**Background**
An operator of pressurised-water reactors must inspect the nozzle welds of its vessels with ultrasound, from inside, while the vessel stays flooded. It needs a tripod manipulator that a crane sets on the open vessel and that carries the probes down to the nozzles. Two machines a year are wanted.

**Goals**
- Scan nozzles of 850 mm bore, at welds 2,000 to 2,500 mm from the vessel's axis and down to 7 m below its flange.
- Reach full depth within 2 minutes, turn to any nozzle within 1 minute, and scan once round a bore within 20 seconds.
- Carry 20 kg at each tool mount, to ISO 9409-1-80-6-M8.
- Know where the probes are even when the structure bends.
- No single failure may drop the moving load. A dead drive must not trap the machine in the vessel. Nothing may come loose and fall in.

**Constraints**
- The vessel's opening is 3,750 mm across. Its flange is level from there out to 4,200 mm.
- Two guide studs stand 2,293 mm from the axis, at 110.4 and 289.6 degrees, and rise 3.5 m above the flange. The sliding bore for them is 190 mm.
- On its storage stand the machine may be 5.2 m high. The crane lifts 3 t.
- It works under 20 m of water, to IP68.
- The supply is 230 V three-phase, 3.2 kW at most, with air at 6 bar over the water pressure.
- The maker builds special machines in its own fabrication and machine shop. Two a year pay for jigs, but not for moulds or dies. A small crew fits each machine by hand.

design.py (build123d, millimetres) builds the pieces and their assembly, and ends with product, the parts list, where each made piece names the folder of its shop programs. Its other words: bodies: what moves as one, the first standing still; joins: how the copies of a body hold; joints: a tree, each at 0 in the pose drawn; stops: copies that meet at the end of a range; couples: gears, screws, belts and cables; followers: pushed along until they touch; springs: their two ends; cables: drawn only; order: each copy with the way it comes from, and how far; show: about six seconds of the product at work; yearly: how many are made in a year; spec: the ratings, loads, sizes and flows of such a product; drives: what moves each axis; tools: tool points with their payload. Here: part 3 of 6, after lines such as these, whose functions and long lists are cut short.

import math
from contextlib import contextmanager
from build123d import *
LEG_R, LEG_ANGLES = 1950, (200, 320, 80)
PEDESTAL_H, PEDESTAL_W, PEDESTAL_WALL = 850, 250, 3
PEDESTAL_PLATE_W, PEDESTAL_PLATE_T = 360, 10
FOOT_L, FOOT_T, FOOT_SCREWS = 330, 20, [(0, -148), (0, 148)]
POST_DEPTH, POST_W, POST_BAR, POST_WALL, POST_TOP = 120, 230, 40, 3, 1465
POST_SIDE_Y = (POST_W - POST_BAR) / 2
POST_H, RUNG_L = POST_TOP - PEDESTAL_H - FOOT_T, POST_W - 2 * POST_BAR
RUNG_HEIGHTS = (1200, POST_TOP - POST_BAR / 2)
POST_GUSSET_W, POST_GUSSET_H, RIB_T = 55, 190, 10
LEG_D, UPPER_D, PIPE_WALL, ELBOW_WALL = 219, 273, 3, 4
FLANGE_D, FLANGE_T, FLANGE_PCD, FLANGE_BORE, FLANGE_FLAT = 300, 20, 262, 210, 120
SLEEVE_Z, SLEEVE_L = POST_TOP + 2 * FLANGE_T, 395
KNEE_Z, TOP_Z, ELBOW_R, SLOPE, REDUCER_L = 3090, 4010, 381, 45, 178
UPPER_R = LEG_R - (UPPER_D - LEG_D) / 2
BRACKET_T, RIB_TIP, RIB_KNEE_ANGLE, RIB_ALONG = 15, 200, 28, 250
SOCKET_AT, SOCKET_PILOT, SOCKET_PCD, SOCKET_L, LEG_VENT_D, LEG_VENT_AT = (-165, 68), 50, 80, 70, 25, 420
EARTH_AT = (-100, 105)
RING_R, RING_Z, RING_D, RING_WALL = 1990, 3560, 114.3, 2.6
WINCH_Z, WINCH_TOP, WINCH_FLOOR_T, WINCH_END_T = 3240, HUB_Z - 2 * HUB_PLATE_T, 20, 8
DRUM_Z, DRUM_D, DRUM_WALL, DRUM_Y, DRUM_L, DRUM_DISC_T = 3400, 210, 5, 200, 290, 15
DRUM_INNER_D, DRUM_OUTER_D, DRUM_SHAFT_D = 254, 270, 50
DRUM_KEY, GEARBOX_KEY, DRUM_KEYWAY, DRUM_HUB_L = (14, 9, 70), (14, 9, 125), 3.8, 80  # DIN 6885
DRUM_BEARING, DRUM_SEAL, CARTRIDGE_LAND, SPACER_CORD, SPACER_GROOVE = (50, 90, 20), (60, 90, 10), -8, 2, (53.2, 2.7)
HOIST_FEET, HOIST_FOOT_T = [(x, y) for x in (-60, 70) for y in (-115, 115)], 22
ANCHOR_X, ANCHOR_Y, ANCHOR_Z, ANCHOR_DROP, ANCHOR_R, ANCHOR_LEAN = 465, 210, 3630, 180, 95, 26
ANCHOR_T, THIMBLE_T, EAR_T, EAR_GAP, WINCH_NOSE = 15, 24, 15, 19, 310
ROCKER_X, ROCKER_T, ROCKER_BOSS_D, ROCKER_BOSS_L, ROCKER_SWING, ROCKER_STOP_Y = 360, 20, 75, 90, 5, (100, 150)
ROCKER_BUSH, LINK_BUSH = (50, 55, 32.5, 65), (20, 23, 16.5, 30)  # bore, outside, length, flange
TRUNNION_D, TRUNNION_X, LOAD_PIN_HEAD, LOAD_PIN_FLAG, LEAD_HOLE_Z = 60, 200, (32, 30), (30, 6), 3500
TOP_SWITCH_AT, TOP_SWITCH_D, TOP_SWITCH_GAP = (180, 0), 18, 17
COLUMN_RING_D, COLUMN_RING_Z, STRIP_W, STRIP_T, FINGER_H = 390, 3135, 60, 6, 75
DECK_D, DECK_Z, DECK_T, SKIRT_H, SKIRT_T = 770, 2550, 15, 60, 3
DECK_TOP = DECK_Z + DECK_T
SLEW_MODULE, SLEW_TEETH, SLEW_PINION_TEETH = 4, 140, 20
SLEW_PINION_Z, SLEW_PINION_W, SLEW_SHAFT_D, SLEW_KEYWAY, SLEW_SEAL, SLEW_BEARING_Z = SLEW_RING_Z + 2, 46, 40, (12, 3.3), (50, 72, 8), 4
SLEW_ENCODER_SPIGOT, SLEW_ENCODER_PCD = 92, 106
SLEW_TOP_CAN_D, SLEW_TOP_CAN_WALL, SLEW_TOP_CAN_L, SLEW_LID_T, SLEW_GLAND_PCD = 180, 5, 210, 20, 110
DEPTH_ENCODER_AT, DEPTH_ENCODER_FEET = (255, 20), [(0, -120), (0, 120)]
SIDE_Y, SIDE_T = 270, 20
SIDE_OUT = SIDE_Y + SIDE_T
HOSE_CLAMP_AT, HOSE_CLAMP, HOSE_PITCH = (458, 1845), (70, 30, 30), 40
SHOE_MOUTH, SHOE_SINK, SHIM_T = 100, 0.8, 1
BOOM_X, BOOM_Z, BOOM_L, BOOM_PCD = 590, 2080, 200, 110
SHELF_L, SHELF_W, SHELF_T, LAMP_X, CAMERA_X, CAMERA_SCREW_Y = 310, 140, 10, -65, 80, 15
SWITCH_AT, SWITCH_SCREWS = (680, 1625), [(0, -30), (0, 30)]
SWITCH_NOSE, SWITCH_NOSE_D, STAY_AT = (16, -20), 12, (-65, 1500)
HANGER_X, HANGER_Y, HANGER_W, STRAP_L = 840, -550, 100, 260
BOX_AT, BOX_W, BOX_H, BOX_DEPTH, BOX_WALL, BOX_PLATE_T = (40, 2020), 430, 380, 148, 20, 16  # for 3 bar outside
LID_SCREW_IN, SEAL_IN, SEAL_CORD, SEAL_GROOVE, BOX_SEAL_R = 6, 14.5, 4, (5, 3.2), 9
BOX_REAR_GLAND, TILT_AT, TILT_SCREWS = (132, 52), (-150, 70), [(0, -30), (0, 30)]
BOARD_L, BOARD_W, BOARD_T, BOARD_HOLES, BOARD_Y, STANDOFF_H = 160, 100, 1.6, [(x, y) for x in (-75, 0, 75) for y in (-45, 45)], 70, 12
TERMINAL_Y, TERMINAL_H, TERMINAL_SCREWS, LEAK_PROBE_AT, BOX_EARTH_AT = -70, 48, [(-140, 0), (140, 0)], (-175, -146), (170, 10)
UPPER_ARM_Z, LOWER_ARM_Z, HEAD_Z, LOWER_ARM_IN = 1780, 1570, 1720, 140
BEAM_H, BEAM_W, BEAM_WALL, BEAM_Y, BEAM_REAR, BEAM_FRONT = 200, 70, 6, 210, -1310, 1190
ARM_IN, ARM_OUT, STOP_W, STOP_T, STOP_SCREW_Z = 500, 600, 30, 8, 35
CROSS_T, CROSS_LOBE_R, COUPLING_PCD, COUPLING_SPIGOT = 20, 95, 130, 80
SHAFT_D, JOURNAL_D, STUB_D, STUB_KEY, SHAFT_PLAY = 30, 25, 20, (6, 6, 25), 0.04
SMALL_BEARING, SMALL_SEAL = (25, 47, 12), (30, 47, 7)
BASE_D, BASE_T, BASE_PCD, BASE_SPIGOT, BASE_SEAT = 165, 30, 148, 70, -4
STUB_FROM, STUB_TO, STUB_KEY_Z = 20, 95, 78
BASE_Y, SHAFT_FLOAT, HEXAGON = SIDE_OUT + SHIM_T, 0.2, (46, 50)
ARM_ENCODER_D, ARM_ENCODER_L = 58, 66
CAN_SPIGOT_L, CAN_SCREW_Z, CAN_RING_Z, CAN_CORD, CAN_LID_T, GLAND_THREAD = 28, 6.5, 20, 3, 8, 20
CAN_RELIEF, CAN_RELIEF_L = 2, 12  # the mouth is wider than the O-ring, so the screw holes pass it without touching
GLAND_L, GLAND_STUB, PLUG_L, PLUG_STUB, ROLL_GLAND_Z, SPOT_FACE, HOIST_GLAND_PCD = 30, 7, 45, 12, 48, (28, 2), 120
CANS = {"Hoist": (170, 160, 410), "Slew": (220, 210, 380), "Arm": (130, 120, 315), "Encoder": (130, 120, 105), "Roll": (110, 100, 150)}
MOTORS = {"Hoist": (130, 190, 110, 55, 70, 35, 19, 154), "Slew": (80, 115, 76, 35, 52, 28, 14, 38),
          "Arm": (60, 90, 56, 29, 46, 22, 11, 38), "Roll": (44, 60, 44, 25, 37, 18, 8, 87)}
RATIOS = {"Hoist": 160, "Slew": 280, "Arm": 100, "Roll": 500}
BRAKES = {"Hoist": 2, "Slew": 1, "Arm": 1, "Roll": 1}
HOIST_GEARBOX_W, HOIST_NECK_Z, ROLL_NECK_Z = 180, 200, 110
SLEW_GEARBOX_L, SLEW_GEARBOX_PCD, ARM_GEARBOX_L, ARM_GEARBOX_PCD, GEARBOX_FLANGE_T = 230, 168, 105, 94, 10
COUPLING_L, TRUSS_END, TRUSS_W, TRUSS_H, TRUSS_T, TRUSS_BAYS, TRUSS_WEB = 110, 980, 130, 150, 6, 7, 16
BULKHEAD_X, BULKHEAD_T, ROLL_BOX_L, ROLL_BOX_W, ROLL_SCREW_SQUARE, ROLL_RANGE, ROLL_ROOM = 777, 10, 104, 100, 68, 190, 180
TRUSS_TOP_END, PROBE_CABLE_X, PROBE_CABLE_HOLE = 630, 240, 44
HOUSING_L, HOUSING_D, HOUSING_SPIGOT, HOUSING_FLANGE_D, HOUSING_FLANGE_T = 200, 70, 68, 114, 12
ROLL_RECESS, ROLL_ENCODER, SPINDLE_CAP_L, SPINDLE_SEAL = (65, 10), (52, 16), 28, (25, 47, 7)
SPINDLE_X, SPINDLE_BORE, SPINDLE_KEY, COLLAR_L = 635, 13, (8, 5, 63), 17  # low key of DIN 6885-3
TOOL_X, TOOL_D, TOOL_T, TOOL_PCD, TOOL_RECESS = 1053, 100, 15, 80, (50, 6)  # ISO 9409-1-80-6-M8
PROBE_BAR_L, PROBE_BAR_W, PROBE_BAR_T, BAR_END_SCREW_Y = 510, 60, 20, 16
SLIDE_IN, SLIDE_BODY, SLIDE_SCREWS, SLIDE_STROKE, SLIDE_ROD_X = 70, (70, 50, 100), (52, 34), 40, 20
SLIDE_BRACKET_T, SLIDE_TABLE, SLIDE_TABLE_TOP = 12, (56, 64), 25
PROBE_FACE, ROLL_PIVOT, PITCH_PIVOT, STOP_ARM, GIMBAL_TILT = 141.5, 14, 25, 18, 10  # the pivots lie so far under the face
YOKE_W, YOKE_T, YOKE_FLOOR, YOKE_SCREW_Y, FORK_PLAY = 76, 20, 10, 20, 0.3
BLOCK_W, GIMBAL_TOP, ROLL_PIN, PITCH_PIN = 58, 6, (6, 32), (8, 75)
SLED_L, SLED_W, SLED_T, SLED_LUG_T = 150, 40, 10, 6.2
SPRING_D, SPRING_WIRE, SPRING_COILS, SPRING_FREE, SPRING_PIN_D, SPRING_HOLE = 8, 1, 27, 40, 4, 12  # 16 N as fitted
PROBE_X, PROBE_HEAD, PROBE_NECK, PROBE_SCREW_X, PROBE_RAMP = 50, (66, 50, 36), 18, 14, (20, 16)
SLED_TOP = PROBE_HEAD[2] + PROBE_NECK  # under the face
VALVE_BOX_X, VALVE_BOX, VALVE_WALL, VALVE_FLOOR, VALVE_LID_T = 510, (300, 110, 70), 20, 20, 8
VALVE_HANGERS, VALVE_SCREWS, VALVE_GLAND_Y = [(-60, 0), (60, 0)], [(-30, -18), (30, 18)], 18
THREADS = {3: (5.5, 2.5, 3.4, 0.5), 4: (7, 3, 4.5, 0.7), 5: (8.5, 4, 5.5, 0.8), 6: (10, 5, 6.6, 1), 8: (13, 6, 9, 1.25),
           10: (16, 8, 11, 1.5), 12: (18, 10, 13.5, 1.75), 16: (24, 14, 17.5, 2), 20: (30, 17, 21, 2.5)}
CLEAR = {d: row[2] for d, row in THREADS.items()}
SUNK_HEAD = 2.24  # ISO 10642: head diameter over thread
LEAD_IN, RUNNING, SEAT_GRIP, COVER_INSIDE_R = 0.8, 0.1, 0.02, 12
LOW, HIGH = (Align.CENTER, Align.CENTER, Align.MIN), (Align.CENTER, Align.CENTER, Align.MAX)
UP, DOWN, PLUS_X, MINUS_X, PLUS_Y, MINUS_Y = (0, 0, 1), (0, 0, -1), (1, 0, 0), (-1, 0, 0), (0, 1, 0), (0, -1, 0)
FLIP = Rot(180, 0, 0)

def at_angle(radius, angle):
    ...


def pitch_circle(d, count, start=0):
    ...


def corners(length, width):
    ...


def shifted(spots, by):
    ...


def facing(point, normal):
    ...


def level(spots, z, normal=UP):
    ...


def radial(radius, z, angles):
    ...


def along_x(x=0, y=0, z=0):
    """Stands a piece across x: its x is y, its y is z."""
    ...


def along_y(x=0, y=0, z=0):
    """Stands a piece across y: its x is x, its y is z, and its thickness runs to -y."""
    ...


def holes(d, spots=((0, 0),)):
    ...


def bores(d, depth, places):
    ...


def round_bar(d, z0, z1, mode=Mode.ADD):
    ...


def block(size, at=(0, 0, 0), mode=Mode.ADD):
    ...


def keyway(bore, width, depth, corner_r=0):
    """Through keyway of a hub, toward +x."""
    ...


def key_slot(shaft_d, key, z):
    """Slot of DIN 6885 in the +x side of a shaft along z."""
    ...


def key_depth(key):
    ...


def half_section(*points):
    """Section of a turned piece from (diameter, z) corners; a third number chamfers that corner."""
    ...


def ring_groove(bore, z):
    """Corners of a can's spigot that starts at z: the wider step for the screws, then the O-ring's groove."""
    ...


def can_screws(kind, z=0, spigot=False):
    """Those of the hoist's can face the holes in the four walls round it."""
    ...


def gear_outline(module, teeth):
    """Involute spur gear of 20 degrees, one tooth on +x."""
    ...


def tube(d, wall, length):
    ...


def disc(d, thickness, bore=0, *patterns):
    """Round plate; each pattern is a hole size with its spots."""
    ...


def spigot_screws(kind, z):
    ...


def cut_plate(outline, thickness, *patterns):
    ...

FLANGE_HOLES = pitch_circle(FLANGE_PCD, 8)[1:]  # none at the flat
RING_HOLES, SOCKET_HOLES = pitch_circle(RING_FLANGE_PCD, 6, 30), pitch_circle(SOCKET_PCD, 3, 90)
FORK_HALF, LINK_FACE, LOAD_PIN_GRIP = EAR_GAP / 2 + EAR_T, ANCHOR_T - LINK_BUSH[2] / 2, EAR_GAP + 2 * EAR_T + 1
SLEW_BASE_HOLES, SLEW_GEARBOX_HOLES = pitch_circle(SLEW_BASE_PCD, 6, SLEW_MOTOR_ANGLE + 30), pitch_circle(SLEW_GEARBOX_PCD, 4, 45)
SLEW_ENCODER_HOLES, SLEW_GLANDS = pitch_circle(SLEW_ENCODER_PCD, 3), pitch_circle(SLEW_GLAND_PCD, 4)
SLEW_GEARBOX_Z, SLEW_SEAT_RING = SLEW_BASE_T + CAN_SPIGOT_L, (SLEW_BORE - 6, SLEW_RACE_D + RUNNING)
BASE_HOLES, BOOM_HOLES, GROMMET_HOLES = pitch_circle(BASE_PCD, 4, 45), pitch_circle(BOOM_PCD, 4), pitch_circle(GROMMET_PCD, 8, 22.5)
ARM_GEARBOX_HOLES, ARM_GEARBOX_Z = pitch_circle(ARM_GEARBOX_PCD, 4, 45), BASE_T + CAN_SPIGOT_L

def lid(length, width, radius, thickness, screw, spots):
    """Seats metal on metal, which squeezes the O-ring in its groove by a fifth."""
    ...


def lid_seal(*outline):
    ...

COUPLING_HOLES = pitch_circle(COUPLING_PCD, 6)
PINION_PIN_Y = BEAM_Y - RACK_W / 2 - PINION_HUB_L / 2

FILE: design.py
def make_pinion_shaft():
    body, stub = SHAFT_D - SHAFT_PLAY, STUB_D - SHAFT_PLAY
    shoulder, step, end = (BASE_Y + z for z in (BASE_SEAT - SHAFT_FLOAT / 2, STUB_FROM, STUB_TO))
    half = [(body, shoulder, LEAD_IN), (JOURNAL_D, shoulder), (JOURNAL_D, step, LEAD_IN), (stub, step), (stub, end, LEAD_IN), (0, end)]
    with BuildPart() as shaft:
        revolve(half_section(*[(p[0], -p[1], *p[2:]) for p in reversed(half)], *half), Axis.Z)
        for side in (-1, 1):
            key_slot(STUB_D, STUB_KEY, side * (BASE_Y + STUB_KEY_Z))
        bores(6, SHAFT_D, [facing((SHAFT_D / 2, 0, z), PLUS_X) for z in (-PINION_PIN_Y, 0, PINION_PIN_Y)])
    return shaft.part


def make_hand_hexagon():
    """A ratchet on a pole turns it to draw a dead arm out of a nozzle; the brake slips at about 120 N m."""
    flats, length = HEXAGON
    with BuildPart() as hexagon:
        with BuildSketch():
            RegularPolygon(flats / 2, 6, major_radius=False)
        extrude(amount=length / 2, both=True)
        holes(SHAFT_D)
        bores(6, flats, [facing((0, flats / 2, 0), PLUS_Y)])
    return hexagon.part


def make_base_shim():
    """Sets the pinion shaft's end float between the two side plates: it is changed in steps of 0.1 at assembly."""
    return disc(BASE_D, SHIM_T, BASE_SPIGOT + 1, (CLEAR[6], BASE_HOLES))


def make_drive_base():
    """Carries a bearing and two lip seals of the pinion shaft, and a can."""
    d, low, top, seat = BASE_SPIGOT - RUNNING, -SIDE_T, ARM_GEARBOX_Z, SMALL_BEARING[1] - SEAT_GRIP
    floor = BASE_SEAT + SMALL_BEARING[2]
    with BuildPart() as base:
        revolve(half_section((seat, low, LEAD_IN), (d, low, LEAD_IN), (d, 0), (BASE_D, 0), (BASE_D, BASE_T, 2), *ring_groove(CANS["Arm"][1], BASE_T),
                             (60, top, LEAD_IN), (60, top - 5), (40, top - 5), (40, floor), (seat, floor)), Axis.Z)
        holes(CLEAR[6], BASE_HOLES)
        bores(5, 14, level(ARM_GEARBOX_HOLES, top))
        bores(5, 12, spigot_screws("Arm", BASE_T))
    return base.part


def can(kind):
    """Tube whose mouth is bored for the O-ring; a lid is welded on its far end."""
    d, bore, length = CANS[kind]
    with BuildPart() as part:
        revolve(half_section((bore + CAN_RELIEF, 0, 0.5), (d, 0), (d, length), (bore - 2, length), (bore - 2, CAN_SPIGOT_L + 2), (bore, CAN_SPIGOT_L + 2),
                             (bore, CAN_RELIEF_L + 3), (bore + CAN_RELIEF, CAN_RELIEF_L)), Axis.Z)
        bores(CLEAR[5], 8, can_screws(kind))
        if kind == "Roll":
            bores(GLAND_THREAD, 12, glands(kind))
            bores(*SPOT_FACE, radial(d / 2, ROLL_GLAND_Z, [180]))  # flat seat for the connector's O-ring
    return part.part


def lid_ports(kind):
    return {"Hoist": pitch_circle(HOIST_GLAND_PCD, 3, 120), "Roll": []}.get(kind, [(0, 0)])


def can_lid(kind):
    with BuildPart() as plate:
        round_bar(CANS[kind][0], 0, CAN_LID_T)
        for port in lid_ports(kind):
            holes(GLAND_THREAD, [port])
    return plate.part


def glands(kind):
    """Where cables and hoses are plugged into a can, from its mouth; the second of several takes the purge air."""
    d, _, length = CANS[kind]
    if kind == "Slew":
        return level(SLEW_GLANDS, length + CAN_LID_T + SLEW_TOP_CAN_L + SLEW_LID_T)
    return radial(d / 2 - SPOT_FACE[1], ROLL_GLAND_Z, [180]) if kind == "Roll" else level(lid_ports(kind), length + CAN_LID_T)


def make_hoist_can():
    return can("Hoist")


def make_slew_can():
    return can("Slew")


def make_arm_can():
    return can("Arm")


def make_encoder_can():
    return can("Encoder")


def make_roll_can():
    return can("Roll")


def make_hoist_can_lid():
    return can_lid("Hoist")


def make_arm_can_lid():
    return can_lid("Arm")


def make_roll_can_lid():
    return can_lid("Roll")


# ---- Heads

TRUSS_INSIDE = (TRUSS_W - 2 * TRUSS_T, TRUSS_H - 2 * TRUSS_T)
ROLL_HOLES, TOOL_HOLES, TOOL_DOWEL = corners(ROLL_SCREW_SQUARE, ROLL_SCREW_SQUARE), pitch_circle(TOOL_PCD, 6), (0, TOOL_PCD / 2)
HOUSING_X, ROLL_BOX_X = BULKHEAD_X + BULKHEAD_T, BULKHEAD_X - ROLL_BOX_L / 2
FRONT_BEARING_Z, REAR_BEARING_Z = HOUSING_L - 2 * SMALL_SEAL[2] - 1 - SMALL_BEARING[2], -BULKHEAD_T - ROLL_RECESS[1]
ROLL_OUTPUT_L, COUPLING_EYE = ROLL_BOX_L - 2 * ROLL_RECESS[1] - COLLAR_L, radial(70, 58, [90])
ROLL_BOX_SCREWS = [facing((side * ROLL_BOX_L / 2, y, z), (side, 0, 0)) for side in (-1, 1) for y, z in ROLL_HOLES]
ROLL_OUTPUT_X, SPINDLE_CAP_X = ROLL_BOX_X - COLLAR_L / 2, BULKHEAD_X - ROLL_BOX_L
SLIDE_HOLES, BAR_END_HOLES = corners(*SLIDE_SCREWS), [(SLIDE_IN + PROBE_BAR_T / 2, y) for y in (-BAR_END_SCREW_Y, BAR_END_SCREW_Y)]
PROBE_SCREWS = [(x + dx, 0) for x in (-PROBE_X, PROBE_X) for dx in (-PROBE_SCREW_X, PROBE_SCREW_X)]
GIMBAL_STOP, YOKE_STOP_HOLE = facing((0, BLOCK_W / 2, -PITCH_PIVOT - STOP_ARM), PLUS_Y), 13
HOOK_SEAT, YOKE_PIN_L = (SPRING_PIN_D + SPRING_WIRE) / 2, 24
SPRING_ENDS = (SLIDE_TABLE_TOP + YOKE_FLOOR / 2 - HOOK_SEAT, PROBE_FACE - SLED_TOP - SLED_T / 2 + HOOK_SEAT)
VALVE_OUTLINE = (*VALVE_BOX[:2], COVER_INSIDE_R + VALVE_WALL - SEAL_IN)
VALVE_LID_HOLES = [((VALVE_BOX[0] - 2 * LID_SCREW_IN) * (k / 3 - 0.5), side * (VALVE_BOX[1] / 2 - LID_SCREW_IN)) for k in range(4) for side in (-1, 1)]


def make_head_coupling():
    d = COUPLING_SPIGOT - 0.4
    with BuildPart() as coupling:
        revolve(half_section((64, -8, 1), (d, -8, LEAD_IN), (d, 0), (170, 0), (170, 30, 3), (140, 30), (140, 85, 3), (104, 85), (104, COUPLING_L), (64, COUPLING_L, 1)), Axis.Z)
        bores(8, 22, level(COUPLING_HOLES, 0, DOWN) + COUPLING_EYE)
    return coupling.part


def make_truss_side():
    length = TRUSS_END - COUPLING_L
    bay = (length - TRUSS_WEB) / TRUSS_BAYS
    w, h, inset = (bay - TRUSS_WEB) / 2, TRUSS_H / 2 - TRUSS_WEB, 0.6 * TRUSS_WEB
    with BuildSketch() as windows:  # four windows leave a cross in each bay
        for side in (-1, 1):
            Polygon((0, side * inset), (side * (w - inset), side * h), (-side * (w - inset), side * h), align=None)
            Polygon((side * inset, 0), (side * w, -side * (h - inset)), (side * w, side * (h - inset)), align=None)
        fillet(windows.vertices(), 4)
    with BuildPart() as plate:
        with BuildSketch(), Locations((length / 2, 0)):
            Rectangle(length, TRUSS_H)
            with GridLocations(bay, 0, TRUSS_BAYS, 1):
                add(windows.sketch, mode=Mode.SUBTRACT)
        extrude(amount=TRUSS_T)
    return plate.part


def truss_chord(end, *patterns):
    half = TRUSS_INSIDE[0] / 2
    return cut_plate([(COUPLING_L, -half), (end, -half), (end, half), (COUPLING_L, half)], TRUSS_T, *patterns)


def make_truss_top():
    return truss_chord(TRUSS_TOP_END, (PROBE_CABLE_HOLE, [(PROBE_CABLE_X, 0)]), (80, shifted([(-170, 0), *VALVE_HANGERS], (VALVE_BOX_X, 0))))


def make_truss_bottom():
    return truss_chord(HOUSING_X, (80, [(190, 0), (290, 0)]), (CLEAR[8], shifted(VALVE_HANGERS, (VALVE_BOX_X, 0))))


def make_truss_root():
    return cut_plate([corners(*TRUSS_INSIDE)[k] for k in (0, 2, 3, 1)], BULKHEAD_T, (64, [(0, 0)]))


def make_truss_bulkhead():
    return cut_plate([corners(*TRUSS_INSIDE)[k] for k in (0, 2, 3, 1)], BULKHEAD_T, (HOUSING_SPIGOT, [(0, 0)]), (CLEAR[6], ROLL_HOLES))


def roll_spigot(end):
    """Corners of a spigot with an O-ring, from its end at z = end; it seals in a recess of the roll gearbox."""
    (bore, depth), middle = ROLL_RECESS, end + ROLL_RECESS[1] / 2
    d, root = bore - RUNNING, bore - 5
    return [(d, end, LEAD_IN), (d, middle - 2), (root, middle - 2), (root, middle + 2), (d, middle + 2), (d, end + depth)]


def make_spindle_housing():
    """With the cap behind the gearbox it makes one dry room for bearings, gearbox, encoder and motor."""
    d, seat, rear = HOUSING_SPIGOT - RUNNING, SMALL_BEARING[1] - SEAT_GRIP, REAR_BEARING_Z + SMALL_BEARING[2]
    spigot = roll_spigot(REAR_BEARING_Z)[:-1] + [(ROLL_RECESS[0] - RUNNING, 1 - BULKHEAD_T), (d, 1 - BULKHEAD_T, LEAD_IN)]
    with BuildPart() as housing:
        revolve(half_section((seat, REAR_BEARING_Z, LEAD_IN), *spigot, (d, 0), (HOUSING_FLANGE_D, 0), (HOUSING_FLANGE_D, HOUSING_FLANGE_T, 1), (HOUSING_D, HOUSING_FLANGE_T),
                             (HOUSING_D, HOUSING_L, 3), (seat, HOUSING_L, LEAD_IN), (seat, FRONT_BEARING_Z), (40, FRONT_BEARING_Z), (40, rear), (seat, rear)), Axis.Z)
        holes(CLEAR[6], ROLL_HOLES)
    return housing.part


def make_spindle_cap():
    """Covers the encoder, and seals the spindle's rear end with two lips."""
    room, seat, floor = ROLL_ENCODER[0] + 2, SPINDLE_SEAL[1], SPINDLE_CAP_L - 2 * SPINDLE_SEAL[2] - 1
    with BuildPart() as cap:
        revolve(half_section((room, -ROLL_RECESS[1], 0.5), *roll_spigot(-ROLL_RECESS[1]), (HOUSING_FLANGE_D, 0), (HOUSING_FLANGE_D, HOUSING_FLANGE_T, 1), (HOUSING_D, HOUSING_FLANGE_T),
                             (HOUSING_D, SPINDLE_CAP_L, 3), (seat, SPINDLE_CAP_L, LEAD_IN), (seat, floor), (36, floor), (36, floor - 4), (room, floor - 4)), Axis.Z)
        holes(CLEAR[6], ROLL_HOLES)
    return cap.part


def make_spindle():
    length = TOOL_X - TOOL_RECESS[1] - 3 - SPINDLE_X
    with BuildPart() as spindle:
        revolve(half_section((SPINDLE_BORE, 0), (JOURNAL_D, 0, 1.5), (JOURNAL_D, length), (SPINDLE_BORE, length)), Axis.Z)
        key_slot(JOURNAL_D, SPINDLE_KEY, ROLL_OUTPUT_X - SPINDLE_X)
    return spindle.part


def make_spindle_collar():
    """Its nose bears on the inner ring of the rear bearing."""
    bore = JOURNAL_D + RUNNING
    with BuildPart() as collar:
        revolve(half_section((bore, 0, 0.5), (42, 0, LEAD_IN), (42, COLLAR_L - 1, LEAD_IN), (SHAFT_D + 1, COLLAR_L - 1), (SHAFT_D + 1, COLLAR_L), (bore, COLLAR_L, 0.5)), Axis.Z)
        bores(6, 12, radial(21, COLLAR_L / 2, [90]))
    return collar.part


def make_tool_flange():
    """Its face, at z = 0, is ISO 9409-1-80-6-M8."""
    back, bore, (recess_d, recess) = HOUSING_X + FRONT_BEARING_Z + SMALL_BEARING[2] - TOOL_X, JOURNAL_D + 0.05, TOOL_RECESS
    with BuildPart() as flange:
        revolve(half_section((bore, back, 0.5), (SHAFT_D, back, 0.5), (SHAFT_D, back + 20), (50, back + 20, 3), (50, -TOOL_T), (TOOL_D, -TOOL_T, 1), (TOOL_D, 0, 1),
                             (recess_d, 0, LEAD_IN), (recess_d, -recess), (bore, -recess)), Axis.Z)
        holes(8, TOOL_HOLES)
        bores(8, 11, level([TOOL_DOWEL], 0))  # blind here and in the bar, so that the dowel can't drop into the vessel
    return flange.part


def make_probe_bar():
    with BuildPart() as bar:
        with BuildSketch():
            Rectangle(PROBE_BAR_W, PROBE_BAR_L)
            Circle(TOOL_D / 2 + 4)
        extrude(amount=PROBE_BAR_T)
        holes(30)
        holes(CLEAR[8], TOOL_HOLES)
        bores(8.05, 11, level([TOOL_DOWEL], 0, DOWN))
        bores(8, 24, [facing((x, side * PROBE_BAR_L / 2, PROBE_BAR_T / 2), (0, side, 0)) for _, x in BAR_END_HOLES for side in (-1, 1)])
    return bar.part

def make_slide_bracket():
    """Drawn about the cylinder's axis; its slot is pushed over the rods."""
    rear, front = -SLIDE_BODY[0] / 2, SLIDE_IN + PROBE_BAR_T
    with BuildPart() as bracket:
        with BuildSketch():
            with Locations(((rear + front) / 2, 0)):
                RectangleRounded(front - rear, PROBE_BAR_W, 4)
            with Locations((rear, 0)):
                SlotCenterToCenter(2 * (SLIDE_ROD_X - rear), 13, mode=Mode.SUBTRACT)
        extrude(amount=SLIDE_BRACKET_T)
        holes(6, SLIDE_HOLES)
        holes(CLEAR[8], BAR_END_HOLES)
    return bracket.part


def make_gimbal_yoke():
    """A tall fork, drawn flat about its foot, that holds the pivots close under the probes' faces: the drag of the scan can't tip them."""
    pivot = PROBE_FACE - PITCH_PIVOT - SLIDE_TABLE_TOP
    with BuildPart() as yoke:
        with BuildSketch() as outline:
            Rectangle(YOKE_W, pivot + 10, align=(Align.CENTER, Align.MIN))
            with Locations((0, YOKE_FLOOR)):
                Rectangle(BLOCK_W + 2 * FORK_PLAY, pivot + 10, align=(Align.CENTER, Align.MIN), mode=Mode.SUBTRACT)
            fillet(outline.vertices().group_by(Axis.Y)[1], 3)
        extrude(amount=YOKE_T)
        bores(PITCH_PIN[0] + RUNNING / 2, YOKE_W, [facing((YOKE_W / 2, pivot, YOKE_T / 2), PLUS_X)])
        bores(YOKE_STOP_HOLE, YOKE_W / 2, [facing((YOKE_W / 2, pivot - STOP_ARM, YOKE_T / 2), PLUS_X)])  # a screw's head in it ends the tilt
        bores(CLEAR[5], YOKE_FLOOR, [facing((x, YOKE_FLOOR, YOKE_T / 2), PLUS_Y) for x in (-YOKE_SCREW_Y, YOKE_SCREW_Y)])
        bores(SPRING_HOLE, YOKE_FLOOR, [facing((0, YOKE_FLOOR, YOKE_T / 2), PLUS_Y)])
        bores(SPRING_PIN_D, (YOKE_W + YOKE_PIN_L) / 2 + 1, [facing((YOKE_W / 2, YOKE_FLOOR / 2, YOKE_T / 2), PLUS_X)])  # a screw shuts the spring's pin in
    return yoke.part


def make_gimbal_block():
    """Between the two probes, drawn about the middle of their faces; the sled's floor meets its underside at the end of the tilt."""
    c, s = at_angle(1, GIMBAL_TILT)
    depth = round(ROLL_PIVOT + (SLED_TOP - ROLL_PIVOT) * c - SLED_W / 2 * s, 1)
    with BuildPart() as part:
        block((YOKE_T, BLOCK_W, depth - GIMBAL_TOP), (0, 0, -depth))
        bores(ROLL_PIN[0], YOKE_T, [facing((YOKE_T / 2, 0, -ROLL_PIVOT), PLUS_X)])
        bores(PITCH_PIN[0], BLOCK_W, [facing((0, BLOCK_W / 2, -PITCH_PIVOT), PLUS_Y)])
        bores(4, PITCH_PIVOT - GIMBAL_TOP, [Pos(0, YOKE_SCREW_Y, -GIMBAL_TOP)])
        bores(4, 16, [GIMBAL_STOP])
    return part.part


def make_probe_sled():
    """Drawn about the middle of its probes' faces."""
    gap = YOKE_T + 2 * FORK_PLAY
    with BuildPart() as sled:
        block((SLED_L, SLED_W, SLED_T), (0, 0, -SLED_TOP - SLED_T))
        block((gap + 2 * SLED_LUG_T, SLED_W, SLED_TOP - GIMBAL_TOP), (0, 0, -SLED_TOP))
        block((gap, SLED_W, SLED_TOP), (0, 0, -SLED_TOP), Mode.SUBTRACT)
        holes(CLEAR[4], PROBE_SCREWS)
        holes(SPRING_HOLE)
        bores(ROLL_PIN[0] + RUNNING, 100, [facing((50, 0, -ROLL_PIVOT), PLUS_X)])
        bores(SPRING_PIN_D, SLED_W, [facing((0, SLED_W / 2, -SLED_TOP - SLED_T / 2), PLUS_Y)])
    return sled.part


def make_centring_spring():
    """Hooked on a pin in the yoke's floor and one in the sled's, it keeps a free sled level."""
    length = SPRING_ENDS[1] - SPRING_ENDS[0]
    with BuildPart() as spring:
        add(tube(SPRING_D, SPRING_WIRE, length))
        bores(SPRING_PIN_D, SPRING_D, [facing((0, SPRING_D / 2, z), PLUS_Y) for z in (HOOK_SEAT, length - HOOK_SEAT)])  # the eyes of its hooks
    return spring.part


def make_valve_box():
    length, width, height = VALVE_BOX
    with BuildPart() as box:
        block(VALVE_BOX)
        with BuildSketch(Plane.XY.offset(VALVE_FLOOR)):
            RectangleRounded(length - 2 * VALVE_WALL, width - 2 * VALVE_WALL, COVER_INSIDE_R)
        extrude(amount=height, mode=Mode.SUBTRACT)
        bores(5, 14, level(VALVE_LID_HOLES, height))
        bores(4, 11, level(VALVE_SCREWS, VALVE_FLOOR))
        bores(8, 15, level(VALVE_HANGERS, 0, DOWN))
        bores(GLAND_THREAD, VALVE_WALL, valve_glands())
        bores(*SPOT_FACE, [place * Pos(0, 0, SPOT_FACE[1]) for place in valve_glands()])  # flat seats for the O-rings
    return box.part


def valve_glands():
    """The valves' lead, the hoses to the slides, and the twin hose for supply and exhaust."""
    return [facing((side * (VALVE_BOX[0] / 2 - SPOT_FACE[1]), y, (VALVE_BOX[2] + VALVE_FLOOR) / 2), (side, 0, 0)) for side, y in ((-1, -VALVE_GLAND_Y), (-1, VALVE_GLAND_Y), (1, 0))]


def make_valve_lid():
    return lid(*VALVE_OUTLINE, VALVE_LID_T, 5, VALVE_LID_HOLES)


def make_valve_seal():
    return lid_seal(*VALVE_OUTLINE)


# ---- Bought units


def make_servo_motor(kind):
    d, length, *_, shaft, _ = MOTORS[kind]
    with BuildPart() as motor:
        round_bar(d, 0, length)
        round_bar(0.55 * d + 1, 10, length - 10, Mode.SUBTRACT)
        holes(shaft + RUNNING)
    return motor.part


def make_servo_rotor(kind):
    d, length, _, brake, _, resolver, shaft, reach = MOTORS[kind]
    with BuildPart() as rotor:
        round_bar(shaft, -reach, length + BRAKES[kind] * brake + resolver - 2)
        round_bar(0.55 * d, 10 + RUNNING, length - 10 - RUNNING)
    return rotor.part


def make_servo_brake(kind):
    """That of the hoist has two discs, each with its own springs and coil."""
    return disc(MOTORS[kind][2], BRAKES[kind] * MOTORS[kind][3], MOTORS[kind][6] + RUNNING)


def make_servo_resolver(kind):
    return disc(*MOTORS[kind][4:6], MOTORS[kind][6] + 0.6)


def right_angle_neck(kind, start, top, output_d):
    """The input side of a right-angle gearbox, whose top is the spigot of the motor's can."""
    (d, bore, _), seat = CANS[kind], top - CAN_SPIGOT_L
    revolve(half_section((0, start), (bore - RUNNING, start), (bore - RUNNING, seat - 5), (d, seat - 5), (d, seat), *ring_groove(bore, seat), (0, top)), Axis.Z)
    bores(5, 12, spigot_screws(kind, seat))
    round_bar(MOTORS[kind][6] + RUNNING, output_d / 2 - 2, top, Mode.SUBTRACT)


def hollow_output(d, bore, length, key, rib):
    """Keyed hollow shaft about z = 0, with the wheel that keeps it in its gearbox."""
    with BuildPart() as output:
        Cylinder(d / 2, length)
        with Locations((0, 0, length / 4)):
            Cylinder(d / 2 + rib, 12)
        holes(bore + 0.04)
        keyway(bore, key[0], key[1] - key_depth(key) + 0.3)
    return output.part


def output_room(d, length, rib, place):
    with Locations(place):
        Cylinder((d + RUNNING) / 2, 2 * length, mode=Mode.SUBTRACT)
    with Locations(place * Pos(0, 0, length / 4)):
        Cylinder(d / 2 + rib + 0.5, 12 + RUNNING, mode=Mode.SUBTRACT)


def make_hoist_gearbox():
    low = WINCH_Z + SHIM_T - DRUM_Z
    with BuildPart() as gearbox:
        block((260, HOIST_GEARBOX_W, -2 * low), (20, 0, low))
        block((190, 270, HOIST_FOOT_T), (5, 0, low))
        right_angle_neck("Hoist", -low, HOIST_NECK_Z, 90)
        output_room(90, HOIST_GEARBOX_W, 50, along_y())
        holes(CLEAR[12], HOIST_FEET)
    return gearbox.part


def make_hoist_gearbox_output():
    return hollow_output(90, DRUM_SHAFT_D, HOIST_GEARBOX_W, GEARBOX_KEY, 50)


def make_roll_gearbox():
    front, rear = along_x(ROLL_BOX_L / 2), facing((-ROLL_BOX_L / 2, 0, 0), MINUS_X)
    with BuildPart() as gearbox:
        Box(ROLL_BOX_L, ROLL_BOX_W, ROLL_BOX_W)
        right_angle_neck("Roll", ROLL_BOX_W / 2, ROLL_NECK_Z, 45)
        output_room(45, ROLL_OUTPUT_L, 16, along_x(ROLL_OUTPUT_X - ROLL_BOX_X) * FLIP)
        bores(*ROLL_RECESS, [front, rear])
        bores(6, 16, ROLL_BOX_SCREWS)
    return gearbox.part


def make_roll_gearbox_output():
    return hollow_output(45, JOURNAL_D, ROLL_OUTPUT_L, SPINDLE_KEY, 16)


def make_roll_encoder():
    """Reads the gearbox's hollow output; its lead runs inside the case to the motor's plug."""
    with BuildPart() as encoder:
        revolve(half_section((46, 0), (ROLL_ENCODER[0], 0), ROLL_ENCODER, (JOURNAL_D + 2, ROLL_ENCODER[1]), (JOURNAL_D + 2, 0.5), (46, 0.5)), Axis.Z)
    return encoder.part


def planetary_case(kind, d, length, flange_d, pilot, screw, spots, shaft):
    with BuildPart() as case:
        round_bar(d, 0, length)
        round_bar(flange_d, 0, GEARBOX_FLANGE_T)
        round_bar(pilot - RUNNING, -4, 0)
        round_bar(0.7 * d + RUNNING, 8 - RUNNING / 2, length - 25 + RUNNING / 2, Mode.SUBTRACT)
        round_bar(shaft + RUNNING, -4, 8, Mode.SUBTRACT)
        round_bar(MOTORS[kind][6] + RUNNING, length - 25, length, Mode.SUBTRACT)
        holes(CLEAR[screw], spots)
    return case.part


def sun_room(kind, length):
    """Where the motor's shaft enters the planet carrier."""
    shaft, reach = MOTORS[kind][6:]
    round_bar(shaft + 1, length - reach - 1, length, Mode.SUBTRACT)


def make_slew_gearbox():
    return planetary_case("Slew", 140, SLEW_GEARBOX_L, 190, 90, 8, SLEW_GEARBOX_HOLES, SLEW_SEAL[0])


def make_slew_gearbox_output():
    end = SLEW_PINION_Z - DECK_TOP - SLEW_GEARBOX_Z
    with BuildPart() as output:
        round_bar(0.7 * 140, 8, SLEW_GEARBOX_L - 25)
        sun_room("Slew", SLEW_GEARBOX_L)
        round_bar(SLEW_SEAL[0], end + SLEW_PINION_W, 8)
        round_bar(SLEW_SEAL[0] + 8, SLEW_BEARING_Z + DRUM_BEARING[2] - SLEW_GEARBOX_Z, -5)  # the bearing's shoulder
        round_bar(SLEW_SHAFT_D - SHAFT_PLAY, end + 1, end + SLEW_PINION_W)
        block((7, SLEW_KEYWAY[0] - 0.14, 43), (SLEW_SHAFT_D / 2 - 0.6, 0, end + 2))  # its key, DIN 6885, in a sliding fit
        bores(10, 26, [facing((0, 0, end + 1), DOWN)])
    return output.part


def make_arm_gearbox():
    return planetary_case("Arm", 72, ARM_GEARBOX_L, 108, 60, 5, ARM_GEARBOX_HOLES, 34)


def stub_socket(d, top):
    """Hollow shaft that takes a keyed end of the pinion shaft."""
    depth = STUB_TO - ARM_GEARBOX_Z + 2
    with BuildPart() as socket:
        round_bar(34, -4, 8)
        round_bar(d, 8, top)
        round_bar(STUB_D, -4, depth, Mode.SUBTRACT)
        block((STUB_D / 2 + 2.8, STUB_KEY[0], depth + 4), (STUB_D / 4 + 1.4, 0, -4), Mode.SUBTRACT)
    return socket.part


def make_arm_gearbox_output():
    with BuildPart() as output:
        add(stub_socket(0.7 * 72, ARM_GEARBOX_L - 25))
        sun_room("Arm", ARM_GEARBOX_L)
    return output.part


def make_arm_encoder():
    with BuildPart() as encoder:
        round_bar(ARM_ENCODER_D, 0, ARM_ENCODER_L)
        round_bar(108, 0, GEARBOX_FLANGE_T)
        round_bar(60 - RUNNING, -4, 0)
        round_bar(44 + RUNNING, 8 - RUNNING / 2, 46 + RUNNING / 2, Mode.SUBTRACT)
        round_bar(34 + RUNNING, -4, 8, Mode.SUBTRACT)
        holes(CLEAR[5], ARM_GEARBOX_HOLES)
    return encoder.part


def make_arm_encoder_hub():
    return stub_socket(44, 46)


def make_slew_encoder():
    with BuildPart() as encoder:
        revolve(half_section((12.1, -DECK_T), (SLEW_ENCODER_SPIGOT - RUNNING, -DECK_T), (SLEW_ENCODER_SPIGOT - RUNNING, 0), (120, 0), (120, 12), (90, 12), (90, 180, 5), (0, 180),
                             (0, 60.1), (50, 60.1), (50, 39.9), (12.1, 39.9)), Axis.Z)
        holes(CLEAR[6], SLEW_ENCODER_HOLES)
    return encoder.part


def make_slew_encoder_pinion():
    with BuildPart() as pinion:
        extrude(Pos(0, 0, -50) * gear_outline(SLEW_MODULE, SLEW_PINION_TEETH), amount=15, dir=UP)
        round_bar(12, -35, 40)
        round_bar(48, 40, 60)
    return pinion.part


def make_depth_encoder():
    with BuildPart() as encoder:
        block((70, 270, 10))
        block((70, 60, 70), (0, -40, 10))
        with Locations(along_y(0, -40, 115)):
            Cylinder(70, 110)
        with Locations(along_y(0, 55, 115)):
            Cylinder(58, 90)
        holes(CLEAR[8], DEPTH_ENCODER_FEET)
    return encoder.part


def make_air_slide_body():
    with BuildPart() as body:
        block(SLIDE_BODY, (0, 0, -SLIDE_BODY[2]))
        round_bar(16.1, -90, -80 + SLIDE_STROKE, Mode.SUBTRACT)
        round_bar(8.1, -80, 0, Mode.SUBTRACT)
        holes(10.1, [(-SLIDE_ROD_X, 0), (SLIDE_ROD_X, 0)])
        holes(CLEAR[6], SLIDE_HOLES)
    return body.part


def make_air_slide_table():
    low = SLIDE_BRACKET_T + 2
    with BuildPart() as table:
        block((*SLIDE_TABLE, SLIDE_TABLE_TOP - low), (0, 0, low))
        round_bar(16, -90, -80)
        round_bar(8, -80, low)
        with Locations((-SLIDE_ROD_X, 0, low), (SLIDE_ROD_X, 0, low)):
            Cylinder(5, SLIDE_BODY[2] + low - 4, align=HIGH)
        bores(5, 10, level([(0, -YOKE_SCREW_Y), (0, YOKE_SCREW_Y)], SLIDE_TABLE_TOP))
    return table.part


def make_probe():
    """The ramp on its +x end lifts the sled into a nozzle's mouth."""
    nose, top, (run, rise) = PROBE_HEAD[0] / 2, SLED_TOP, PROBE_RAMP
    with BuildPart() as probe:
        block((44, 40, PROBE_NECK))
        block(PROBE_HEAD, (0, 0, PROBE_NECK))
        chamfer(probe.edges().group_by(Axis.Z)[-1], 4)
        with BuildSketch(Plane.XZ):
            Polygon((nose - run, top), (nose, top - rise), (nose, top), align=None)
        extrude(amount=PROBE_HEAD[1], both=True, mode=Mode.SUBTRACT)
        bores(4, 9, level([(-PROBE_SCREW_X, 0), (PROBE_SCREW_X, 0)], 0, DOWN))
    return probe.part


def make_camera():
    with BuildPart() as camera:
        round_bar(56, 0, 50)
        block((135, 110, 185), (0, 0, 50))
        fillet(camera.edges().filter_by(Axis.Z).filter_by(lambda e: e.length > 100), 14)
        with BuildSketch(Plane.XZ):
            Polygon((-45, 235), (45, 235), (32, 300), (-32, 300), align=None)
        extrude(amount=50, both=True)
        with Locations(along_y(0, 0, 190)):
            Cylinder(36, 140)
        bores(6, 14, level([(0, -CAMERA_SCREW_Y), (0, CAMERA_SCREW_Y)], 0, DOWN))
    return camera.part


def make_lamp():
    with BuildPart() as lamp:
        revolve(half_section((0, 0), (105, 0, 2), (105, 150, 6), (80, 150), (80, 146), (0, 146)), Axis.Z)
        bores(6, 14, level([(0, -CAMERA_SCREW_Y), (0, CAMERA_SCREW_Y)], 0, DOWN))
    return lamp.part


def make_limit_switch():
    with BuildPart() as switch:
        block((56, 84, 30))
        fillet(switch.edges().filter_by(Axis.Z), 6)
        with Locations(along_x(-36, 0, 15)):
            Cylinder(9, 18)
        with Locations(SWITCH_NOSE):  # looks through the plate at a screw head of the right arm's front buffer
            Cylinder(SWITCH_NOSE_D / 2, SIDE_T - 0.3, align=HIGH)
        holes(CLEAR[5], SWITCH_SCREWS)
    return switch.part


def make_top_switch():
    """Screwed through the winch's floor, it looks down at the column's ring."""
    with BuildPart() as switch:
        with BuildSketch():
            RegularPolygon(12, 6, major_radius=False)
        extrude(amount=4)
        round_bar(TOP_SWITCH_D, COLUMN_RING_Z + FLANGE_T + TOP_SWITCH_GAP - WINCH_Z, 22)
    return switch.part


def make_load_pin():
    """A screw through its flag keeps it from turning; its nut seats on the shoulder, and leaves the fork open."""
    (head, height), (reach, flag), d = LOAD_PIN_HEAD, LOAD_PIN_FLAG, LINK_BUSH[0] - SHAFT_PLAY
    with BuildPart() as pin:
        revolve(half_section((0, height), (0, -LOAD_PIN_GRIP - 22), (16, -LOAD_PIN_GRIP - 22, 1), (16, -LOAD_PIN_GRIP), (d, -LOAD_PIN_GRIP, 0.5), (d, 0), (head, 0), (head, height, 2)), Axis.Z)
        with BuildSketch(), Locations((reach / 2, 0)):
            SlotCenterToCenter(reach, 16)
        extrude(amount=flag)
        holes(CLEAR[6], [(reach, 0)])
    return pin.part


def make_flanged_bush(bore, d, length, flange_d):
    wall = (d - bore) / 2
    with BuildPart() as bush:
        revolve(half_section((bore + RUNNING / 2, wall - length), (d, wall - length, wall / 3), (d, 0), (flange_d, 0), (flange_d, wall), (bore + RUNNING / 2, wall, wall / 3)), Axis.Z)
    return bush.part


def make_hose_clamp():
    with BuildPart() as clamp:
        block(HOSE_CLAMP)
        fillet(clamp.edges().filter_by(Axis.Y).group_by(Axis.Z)[-1], 8)
        bores(12.4, HOSE_CLAMP[1], [facing((side * HOSE_PITCH / 2, HOSE_CLAMP[1] / 2, 18), PLUS_Y) for side in (-1, 1)])
        holes(CLEAR[6])
    return clamp.part


def make_valve_block():
    with BuildPart() as valves:
        block((90, 50, 10))
        for x in (-8, 8):
            block((15, 60, 32), (x, 0, 10))
        holes(CLEAR[4], VALVE_SCREWS)
    return valves.part


def make_terminal_strip():
    with BuildPart() as strip:
        block((300, 36, 4))
        block((48 * 5.2, 68, TERMINAL_H))
        holes(CLEAR[3], TERMINAL_SCREWS)
    return strip.part


def make_leak_probe():
    with BuildPart() as probe:
        block((24, 16, 12))
        for x in (-6, 6):
            block((3, 12, 3), (x, -14, 4))
    return probe.part


def make_inclinometer():
    with BuildPart() as sensor:
        block((44, 72, 4))
        block((44, 44, 26))
        holes(CLEAR[3], TILT_SCREWS)
    return sensor.part


def make_standoff():
    with BuildPart() as standoff:
        with BuildSketch():
            RegularPolygon(2.75, 6, major_radius=False)
        extrude(amount=STANDOFF_H)
        round_bar(3, -5, 0)
        bores(3, 8, [Pos(0, 0, STANDOFF_H)])
    return standoff.part


def make_cable_gland():
    with BuildPart() as gland:
        with BuildSketch():
            RegularPolygon(12, 6, major_radius=False)
        extrude(amount=6)
        revolve(half_section((0, -GLAND_STUB), (GLAND_THREAD, -GLAND_STUB, 1), (GLAND_THREAD, 8), (24, 8), (24, GLAND_L, 4), (0, GLAND_L)), Axis.Z)
        holes(13)
    return gland.part


def plug_and_socket(sleeve_d):
    """A socket with its hexagon and thread, and on it the plug with its locking sleeve."""
    with BuildPart() as pair:
        with BuildSketch():
            RegularPolygon(12, 6, major_radius=False)
        extrude(amount=6)
        revolve(half_section((0, -PLUG_STUB), (GLAND_THREAD, -PLUG_STUB, 1), (GLAND_THREAD, 10), (sleeve_d, 10), (sleeve_d, 30, 1), (17, 30), (17, PLUG_L, 1), (0, PLUG_L)), Axis.Z)
    return pair.part


def make_bulkhead_connector():
    return plug_and_socket(24)


def make_hose_coupling():
    with BuildPart() as coupling:
        add(plug_and_socket(22))
        holes(6)
    return coupling.part


def make_base_connector():
    """Its barrel takes the machine's cable, and its socket the one from the cabinet."""
    pilot = SOCKET_PILOT - 0.4
    with BuildPart() as connector:
        revolve(half_section((0, -25), (36, -25), (36, -45), (pilot, -45, 1), (pilot, 0), (96, 0), (96, 8, 1), (64, 8), (64, SOCKET_L, 3), (0, SOCKET_L)), Axis.Z)
        block((4, 4, 20), (17, 0, -45))  # key
        holes(CLEAR[6], SOCKET_HOLES)
    return connector.part


def make_earth_terminal():
    with BuildPart() as terminal:
        round_bar(12, 0, 0.8)
        block((11, 3.4, 0.8), (5.5, 0, 0))
        with Locations(along_x(12.6, 0, 2)):
            Cylinder(2, 4.8)
            Cylinder(1.2, 4.8, mode=Mode.SUBTRACT)
        holes(6.4)
    return terminal.part


def make_elbow_connector():
    with BuildPart() as connector:
        round_bar(GLAND_THREAD, -GLAND_STUB, 0)
        round_bar(40, 0, 36)
        with Locations(along_y(0, 35, 36)):
            Cylinder(30, 70)
        with Locations(along_y(0, 85, 36)):
            Cylinder(11, 34)
    return connector.part


# ---- Standard parts


def hexagon_socket(key, top, depth):
    with BuildSketch(Plane.XY.offset(top)) as socket:
        RegularPolygon(key / 2, 6, major_radius=False)
    extrude(socket.sketch, amount=-depth, mode=Mode.SUBTRACT)


def make_cap_screw(d, length):
    head, key = THREADS[d][:2]
    with BuildPart() as screw:
        round_bar(head, 0, d)
        round_bar(d, -length, 0)
        hexagon_socket(key, d, 0.55 * d)
    return screw.part


def make_sunk_screw(d, length):
    head = SUNK_HEAD * d
    with BuildPart() as screw:
        revolve(half_section((0, 0), (0, -length), (d, -length), (d, (d - head) / 2), (head, 0)), Axis.Z)
        hexagon_socket(round(0.64 * d), 0, 0.45 * d)
    return screw.part


def make_set_screw(d, length):
    with BuildPart() as screw:
        round_bar(d, -length, 0)
        hexagon_socket(d / 2, 0, d / 2)
    return screw.part


def make_anchor_nut():
    with BuildPart() as nut:
        with BuildSketch():
            RegularPolygon(12, 6, major_radius=False)
        extrude(amount=14.8)
        revolve(half_section((0, 14.8), (22.6, 14.8), (22.6, 19.6, 1.7), (0, 19.6)), Axis.Z)
        holes(16)
    return nut.part


def make_eye_bolt():
    with BuildPart() as bolt:
        revolve(half_section((0, -13), (8, -13, 0.7), (8, 0), (20, 0), (20, 2.7), (4.5, 6), (0, 6)), Axis.Z)
        with Locations(along_y(0, 0, 18)):
            Torus(14, 4)
    return bolt.part


def make_spring_pin(d, length):
    with BuildPart() as pin:
        revolve(half_section((0.6 * d, 0), (d, 0, 0.6), (d, length, 0.6), (0.6 * d, length)), Axis.Z)
        block((0.12 * d, d, length), (0, -d / 2, 0), Mode.SUBTRACT)
    return pin.part


def make_dowel(d, length):
    with BuildPart() as dowel:
        revolve(half_section((0, 0), (d, 0, 0.5), (d, length, 0.5), (0, length)), Axis.Z)
    return dowel.part


def make_key(width, height, length):
    with BuildPart() as key:
        with BuildSketch():
            SlotOverall(length, width)
        extrude(amount=height)
    return key.part


def make_o_ring(bore, cord=CAN_CORD):
    with BuildPart() as ring:
        Torus((bore + cord) / 2, cord / 2)
    return ring.part


def make_lip_seal(bore, d, width):
    with BuildPart() as seal:
        revolve(half_section((bore, 0), (d, 0), (d, width), (d - 4, width), (d - 4, 2), (bore + 4, 2), (bore + 4, width - 1), (bore, width - 1)), Axis.Z)
    return seal.part


def make_inner_ring(bore, d, width):
    race = bore + 0.32 * (d - bore)
    with BuildPart() as ring:
        revolve(half_section((bore, 0, 0.6), (race, 0), (race, width), (bore, width, 0.6)), Axis.Z)
    return ring.part


def make_outer_ring(bore, d, width):
    race = bore + 0.32 * (d - bore) + RUNNING
    with BuildPart() as ring:
        revolve(half_section((race, 0), (d, 0, 0.6), (d, width, 0.6), (race, width)), Axis.Z)
    return ring.part


# ---- Where each copy goes, what it is joined to, and in which order

PLACES, BODIES, JOINS, ORDER = {}, {"frame": []}, [], []
JOINTS, COUPLES, FOLLOWERS, STOPS, SPRINGS, DRIVES, TOOLS = [], [], [], [], [], [], []
open_steps = [ORDER]
HERE = Location()


def numbers(vector):
    return [round(v, 4) + 0 for v in vector]


class Bench:
    """A frame in which copies are placed, with the body that they belong to."""

    def __init__(self, frame=HERE, body="frame"):
        self.frame, self.body = frame, body

    def at(self, place=HERE, body=None):
        return Bench(self.frame * place, body or self.body)

    def point(self, x=0, y=0, z=0):
        return numbers((self.frame * Pos(x, y, z)).position)

    def way(self, direction):
        return numbers((self.frame * Pos(*direction)).position - self.frame.position)

    def put(self, piece, *places, way=None, travel=100, with_last=False, step=None, **joins):
        """Adds copies and their step. Without a way, each comes in along its own z."""
        names, steps = [], open_steps[-1]
        for place in places or [HERE]:
            PLACES.setdefault(piece, []).append(self.frame * place)
            name, source = f"{piece}-{len(PLACES[piece])}", self.way(way) if way else self.at(place).way(UP)
            BODIES.setdefault(self.body, []).append(name)
            if with_last or names and steps[-1].get("from") == source:
                steps[-1]["put"].append(name)
            else:
                steps.append({"put": [name], **(step or {"from": source, "travel": travel})})
            JOINS.extend([name, other, kind] for kind, others in joins.items() for other in ([others] if isinstance(others, str) else others))
            names.append(name)
        return names if len(names) > 1 else names[0]

    def screws(self, d, length, places, kind="Cap", singly=False, travel=0, **joins):
        """singly: screws round a tube come from different sides."""
        for group in [[place] for place in places] if singly else [places]:
            self.put(f"{kind} screw M{d}x{length}", *group, travel=travel or length + 5, **joins)

    @contextmanager
    def aside(self, name, way=UP, travel=200, path=None):
        """What is put meanwhile is built as a group, which then comes in."""
        steps = []
        open_steps.append(steps)
        yield
        open_steps.pop()
        move = {"path": [self.way(leg) for leg in path]} if path else {"from": self.way(way), "travel": travel}
        open_steps[-1] += [{"group": name, "steps": steps}, {"put": ["@" + name], **move}]

    def joint(self, name, kind, on, axis=UP, **more):
        JOINTS.append({"name": name, "type": kind, "on": on, "moves": self.body, "at": self.point(), "axis": self.way(axis), **more})


def knee(angle):
    """On a leg's centre line, so far round its lower elbow."""
    return Pos(UPPER_R - ELBOW_R, 0, KNEE_Z) * Rot(0, -angle, 0) * Pos(ELBOW_R, 0, 0)


def copies(piece, shape):
    return [place * shape for place in PLACES[piece]]


CLEAR_OF_LEGS = {"hoist": 450, "left arm": -ARM_IN, "right arm": LOWER_ARM_IN - ARM_IN}  # the carriage turns all round only when it is lowered and its arms are in
CLEAR_OF_BEAMS = {arm: CLEAR_OF_LEGS[arm] + ROLL_ROOM for arm in ("left arm", "right arm")}  # a head rolls only when it has left the other arm's beams
MACHINE = Bench()
LEGS = [MACHINE.at(Rot(0, 0, a)) for a in LEG_ANGLES]
WINCH, RIGHT_LEG = LEGS[0], LEGS[1]
DECK, CARRIAGE = MACHINE.at(body="column"), MACHINE.at(body="carriage")
HANGER = RIGHT_LEG.at(Pos(HANGER_X, HANGER_Y, TOP_Z))
SOCKETS = [leg.at(along_y(RING_R + SOCKET_AT[0], 0, RING_Z + SOCKET_AT[1]) * Rot(0, turn, 0) * Pos(0, 0, BRACKET_T / 2)) for leg, turn in ((WINCH, 0), (RIGHT_LEG, 180))]
LEG_VENT = RIGHT_LEG.at(knee(SLOPE) * facing((0, UPPER_D / 2, LEG_VENT_AT), PLUS_Y))
BOX = CARRIAGE.at(along_y(BOX_AT[0], -SIDE_OUT, BOX_AT[1]))
FRAME_EARTH = SOCKETS[1].at(Pos(SOCKET_AT[0] - EARTH_AT[0], EARTH_AT[1] - SOCKET_AT[1], 0) * Rot(0, 0, -30))
BOX_EARTH, BREAKOUT = BOX.at(Pos(*BOX_EARTH_AT, BOX_PLATE_T) * Rot(0, 0, 180)), CARRIAGE.at(Pos(STAY_AT[0], -400, 1300))
DRUMS = [WINCH.at(along_y(0, 0, DRUM_Z) * turn, "drums") for turn in (HERE, FLIP)]
ROCKER = WINCH.at(Pos(ROCKER_X, 0, ANCHOR_Z), "rocker")
LINKS = {side: WINCH.at(Pos(ANCHOR_X, side * ANCHOR_Y, ANCHOR_Z) * Rot(0, ANCHOR_LEAN, 0), f"anchor link {n}") for n, side in enumerate((-1, 1), 1)}
THIMBLES = {side: link.at(Pos(0, side * (LINK_FACE + THIMBLE_T / 2), -ANCHOR_DROP)) for side, link in LINKS.items()}
LOAD_PINS = {side: ROCKER.at(Plane((ANCHOR_X - ROCKER_X, side * (ANCHOR_Y - FORK_HALF), 0), x_dir=MINUS_X, z_dir=(0, -side, 0)).location) for side in (-1, 1)}
ARMS = {"left": CARRIAGE.at(Pos(0, 0, UPPER_ARM_Z) * Rot(0, 0, 180), "left arm"), "right": CARRIAGE.at(Pos(-LOWER_ARM_IN, 0, LOWER_ARM_Z) * FLIP, "right arm")}
HEADS = {"left": MACHINE.at(Rot(0, 0, 180) * Pos(BEAM_FRONT + CROSS_T, 0, HEAD_Z), "left arm"), "right": MACHINE.at(Pos(BEAM_FRONT + CROSS_T - LOWER_ARM_IN, 0, HEAD_Z), "right arm")}
SHELVES = [CARRIAGE.at(Pos(x, side * (SIDE_OUT + BOOM_L + SHELF_W / 2), z) * Rot(0, 0, turn))
           for side, x, z, turn in ((-1, BOOM_X + 135, BOOM_Z - 10, 0), (1, 55 - BOOM_X, BOOM_Z + 55, 180))]


def close_can(bench, kind, name):
    """O-ring, can and screws; the bench stands at the can's mouth."""
    d, bore, length = CANS[kind]
    bench.put(f"O-ring {bore - 5}", Pos(0, 0, CAN_RING_Z), step={"in_place": "opened"})
    with bench.aside(name + " can", travel=length):
        last = bench.put(kind + " can")
        if kind == "Slew":
            last = bench.put("Slew can step", Pos(0, 0, length), weld=last)
            last = bench.put("Slew top can", Pos(0, 0, length + CAN_LID_T), weld=last)
            length += CAN_LID_T + SLEW_TOP_CAN_L
        bench.put(kind + " can lid", Pos(0, 0, length), weld=last)
        for k, port in enumerate(glands(kind)):
            bench.put("Elbow connector" if kind == "Encoder" else "Hose coupling" if k == 1 else "Bulkhead connector", port)
    bench.screws(5, 12, can_screws(kind))


def add_servo(bench, kind, name, joint, output, geared=None, **rating):
    """Motor, brake and resolver of a gear motor, in the step of its gearbox; the bench stands on the motor's flange."""
    _, length, _, brake = MOTORS[kind][:4]
    rotor_bench = bench.at(body=name + " rotor")
    motor, rotor = bench.put(kind + " motor", with_last=True), rotor_bench.put(kind + " rotor", with_last=True)
    bench.put(kind + " brake", Pos(0, 0, length), with_last=True)
    bench.put(kind + " resolver", Pos(0, 0, length + BRAKES[kind] * brake), with_last=True)
    rotor_bench.joint(name + " rotor", "hinge", bench.body)
    COUPLES.append({"follows": name + " rotor", "drive": geared or joint, "ratio": RATIOS[kind], "between": [rotor, output], "unit": True})
    DRIVES.append({"joint": joint, "by": [motor, rotor], "brake": True, **rating})


def add_bearing(bench, turning, number, place, **move):
    bench.put(f"Bearing {number} outer ring", place, **move)
    return bench.at(body=turning).put(f"Bearing {number} inner ring", place, with_last=True)

def add_post(leg, n):
    axis, foot_z = leg.at(Pos(LEG_R, 0, 0)), PEDESTAL_H + FOOT_T
    with axis.aside(f"pedestal {n}"):
        plate = axis.put("Pedestal base")
        first = axis.put("Pedestal channel", Pos(0, 0, PEDESTAL_PLATE_T), weld=plate)
        second = axis.at(Rot(0, 0, 180)).put("Pedestal channel", Pos(0, 0, PEDESTAL_PLATE_T), way=MINUS_Y, weld=[plate, first])
        axis.put("Pedestal plate", Pos(0, 0, PEDESTAL_H - PEDESTAL_PLATE_T), weld=[first, second])
    with axis.aside(f"post {n}"):
        foot = axis.put("Foot", Pos(0, 0, PEDESTAL_H))
        sides = axis.put("Post side", *[Pos(0, y, foot_z) for y in (-POST_SIDE_Y, POST_SIDE_Y)], weld=foot)
        axis.put("Post rung", *[along_y(0, RUNG_L / 2, z) for z in RUNG_HEIGHTS], way=PLUS_X, travel=150, weld=sides)
        head = axis.put("Post head", Pos(0, 0, POST_TOP), weld=sides)
        for side, y in zip(sides, (-POST_SIDE_Y, POST_SIDE_Y)):
            axis.put("Post gusset", along_y(-POST_DEPTH / 2, y + RIB_T / 2, POST_TOP), way=MINUS_X, weld=[side, head])
    axis.screws(10, 30, level(FOOT_SCREWS, foot_z), singly=True)
    with axis.aside(f"sleeve {n}"):
        flange = axis.put("Leg flange", Pos(0, 0, SLEEVE_Z - FLANGE_T))
        sleeve = axis.put("Leg sleeve", Pos(0, 0, SLEEVE_Z), weld=flange)
        axis.put("Tapped leg flange", Pos(0, 0, SLEEVE_Z + SLEEVE_L), weld=sleeve)
    axis.screws(12, 35, level(FLANGE_HOLES, SLEEVE_Z), singly=True)  # they end 5 mm short of the gussets
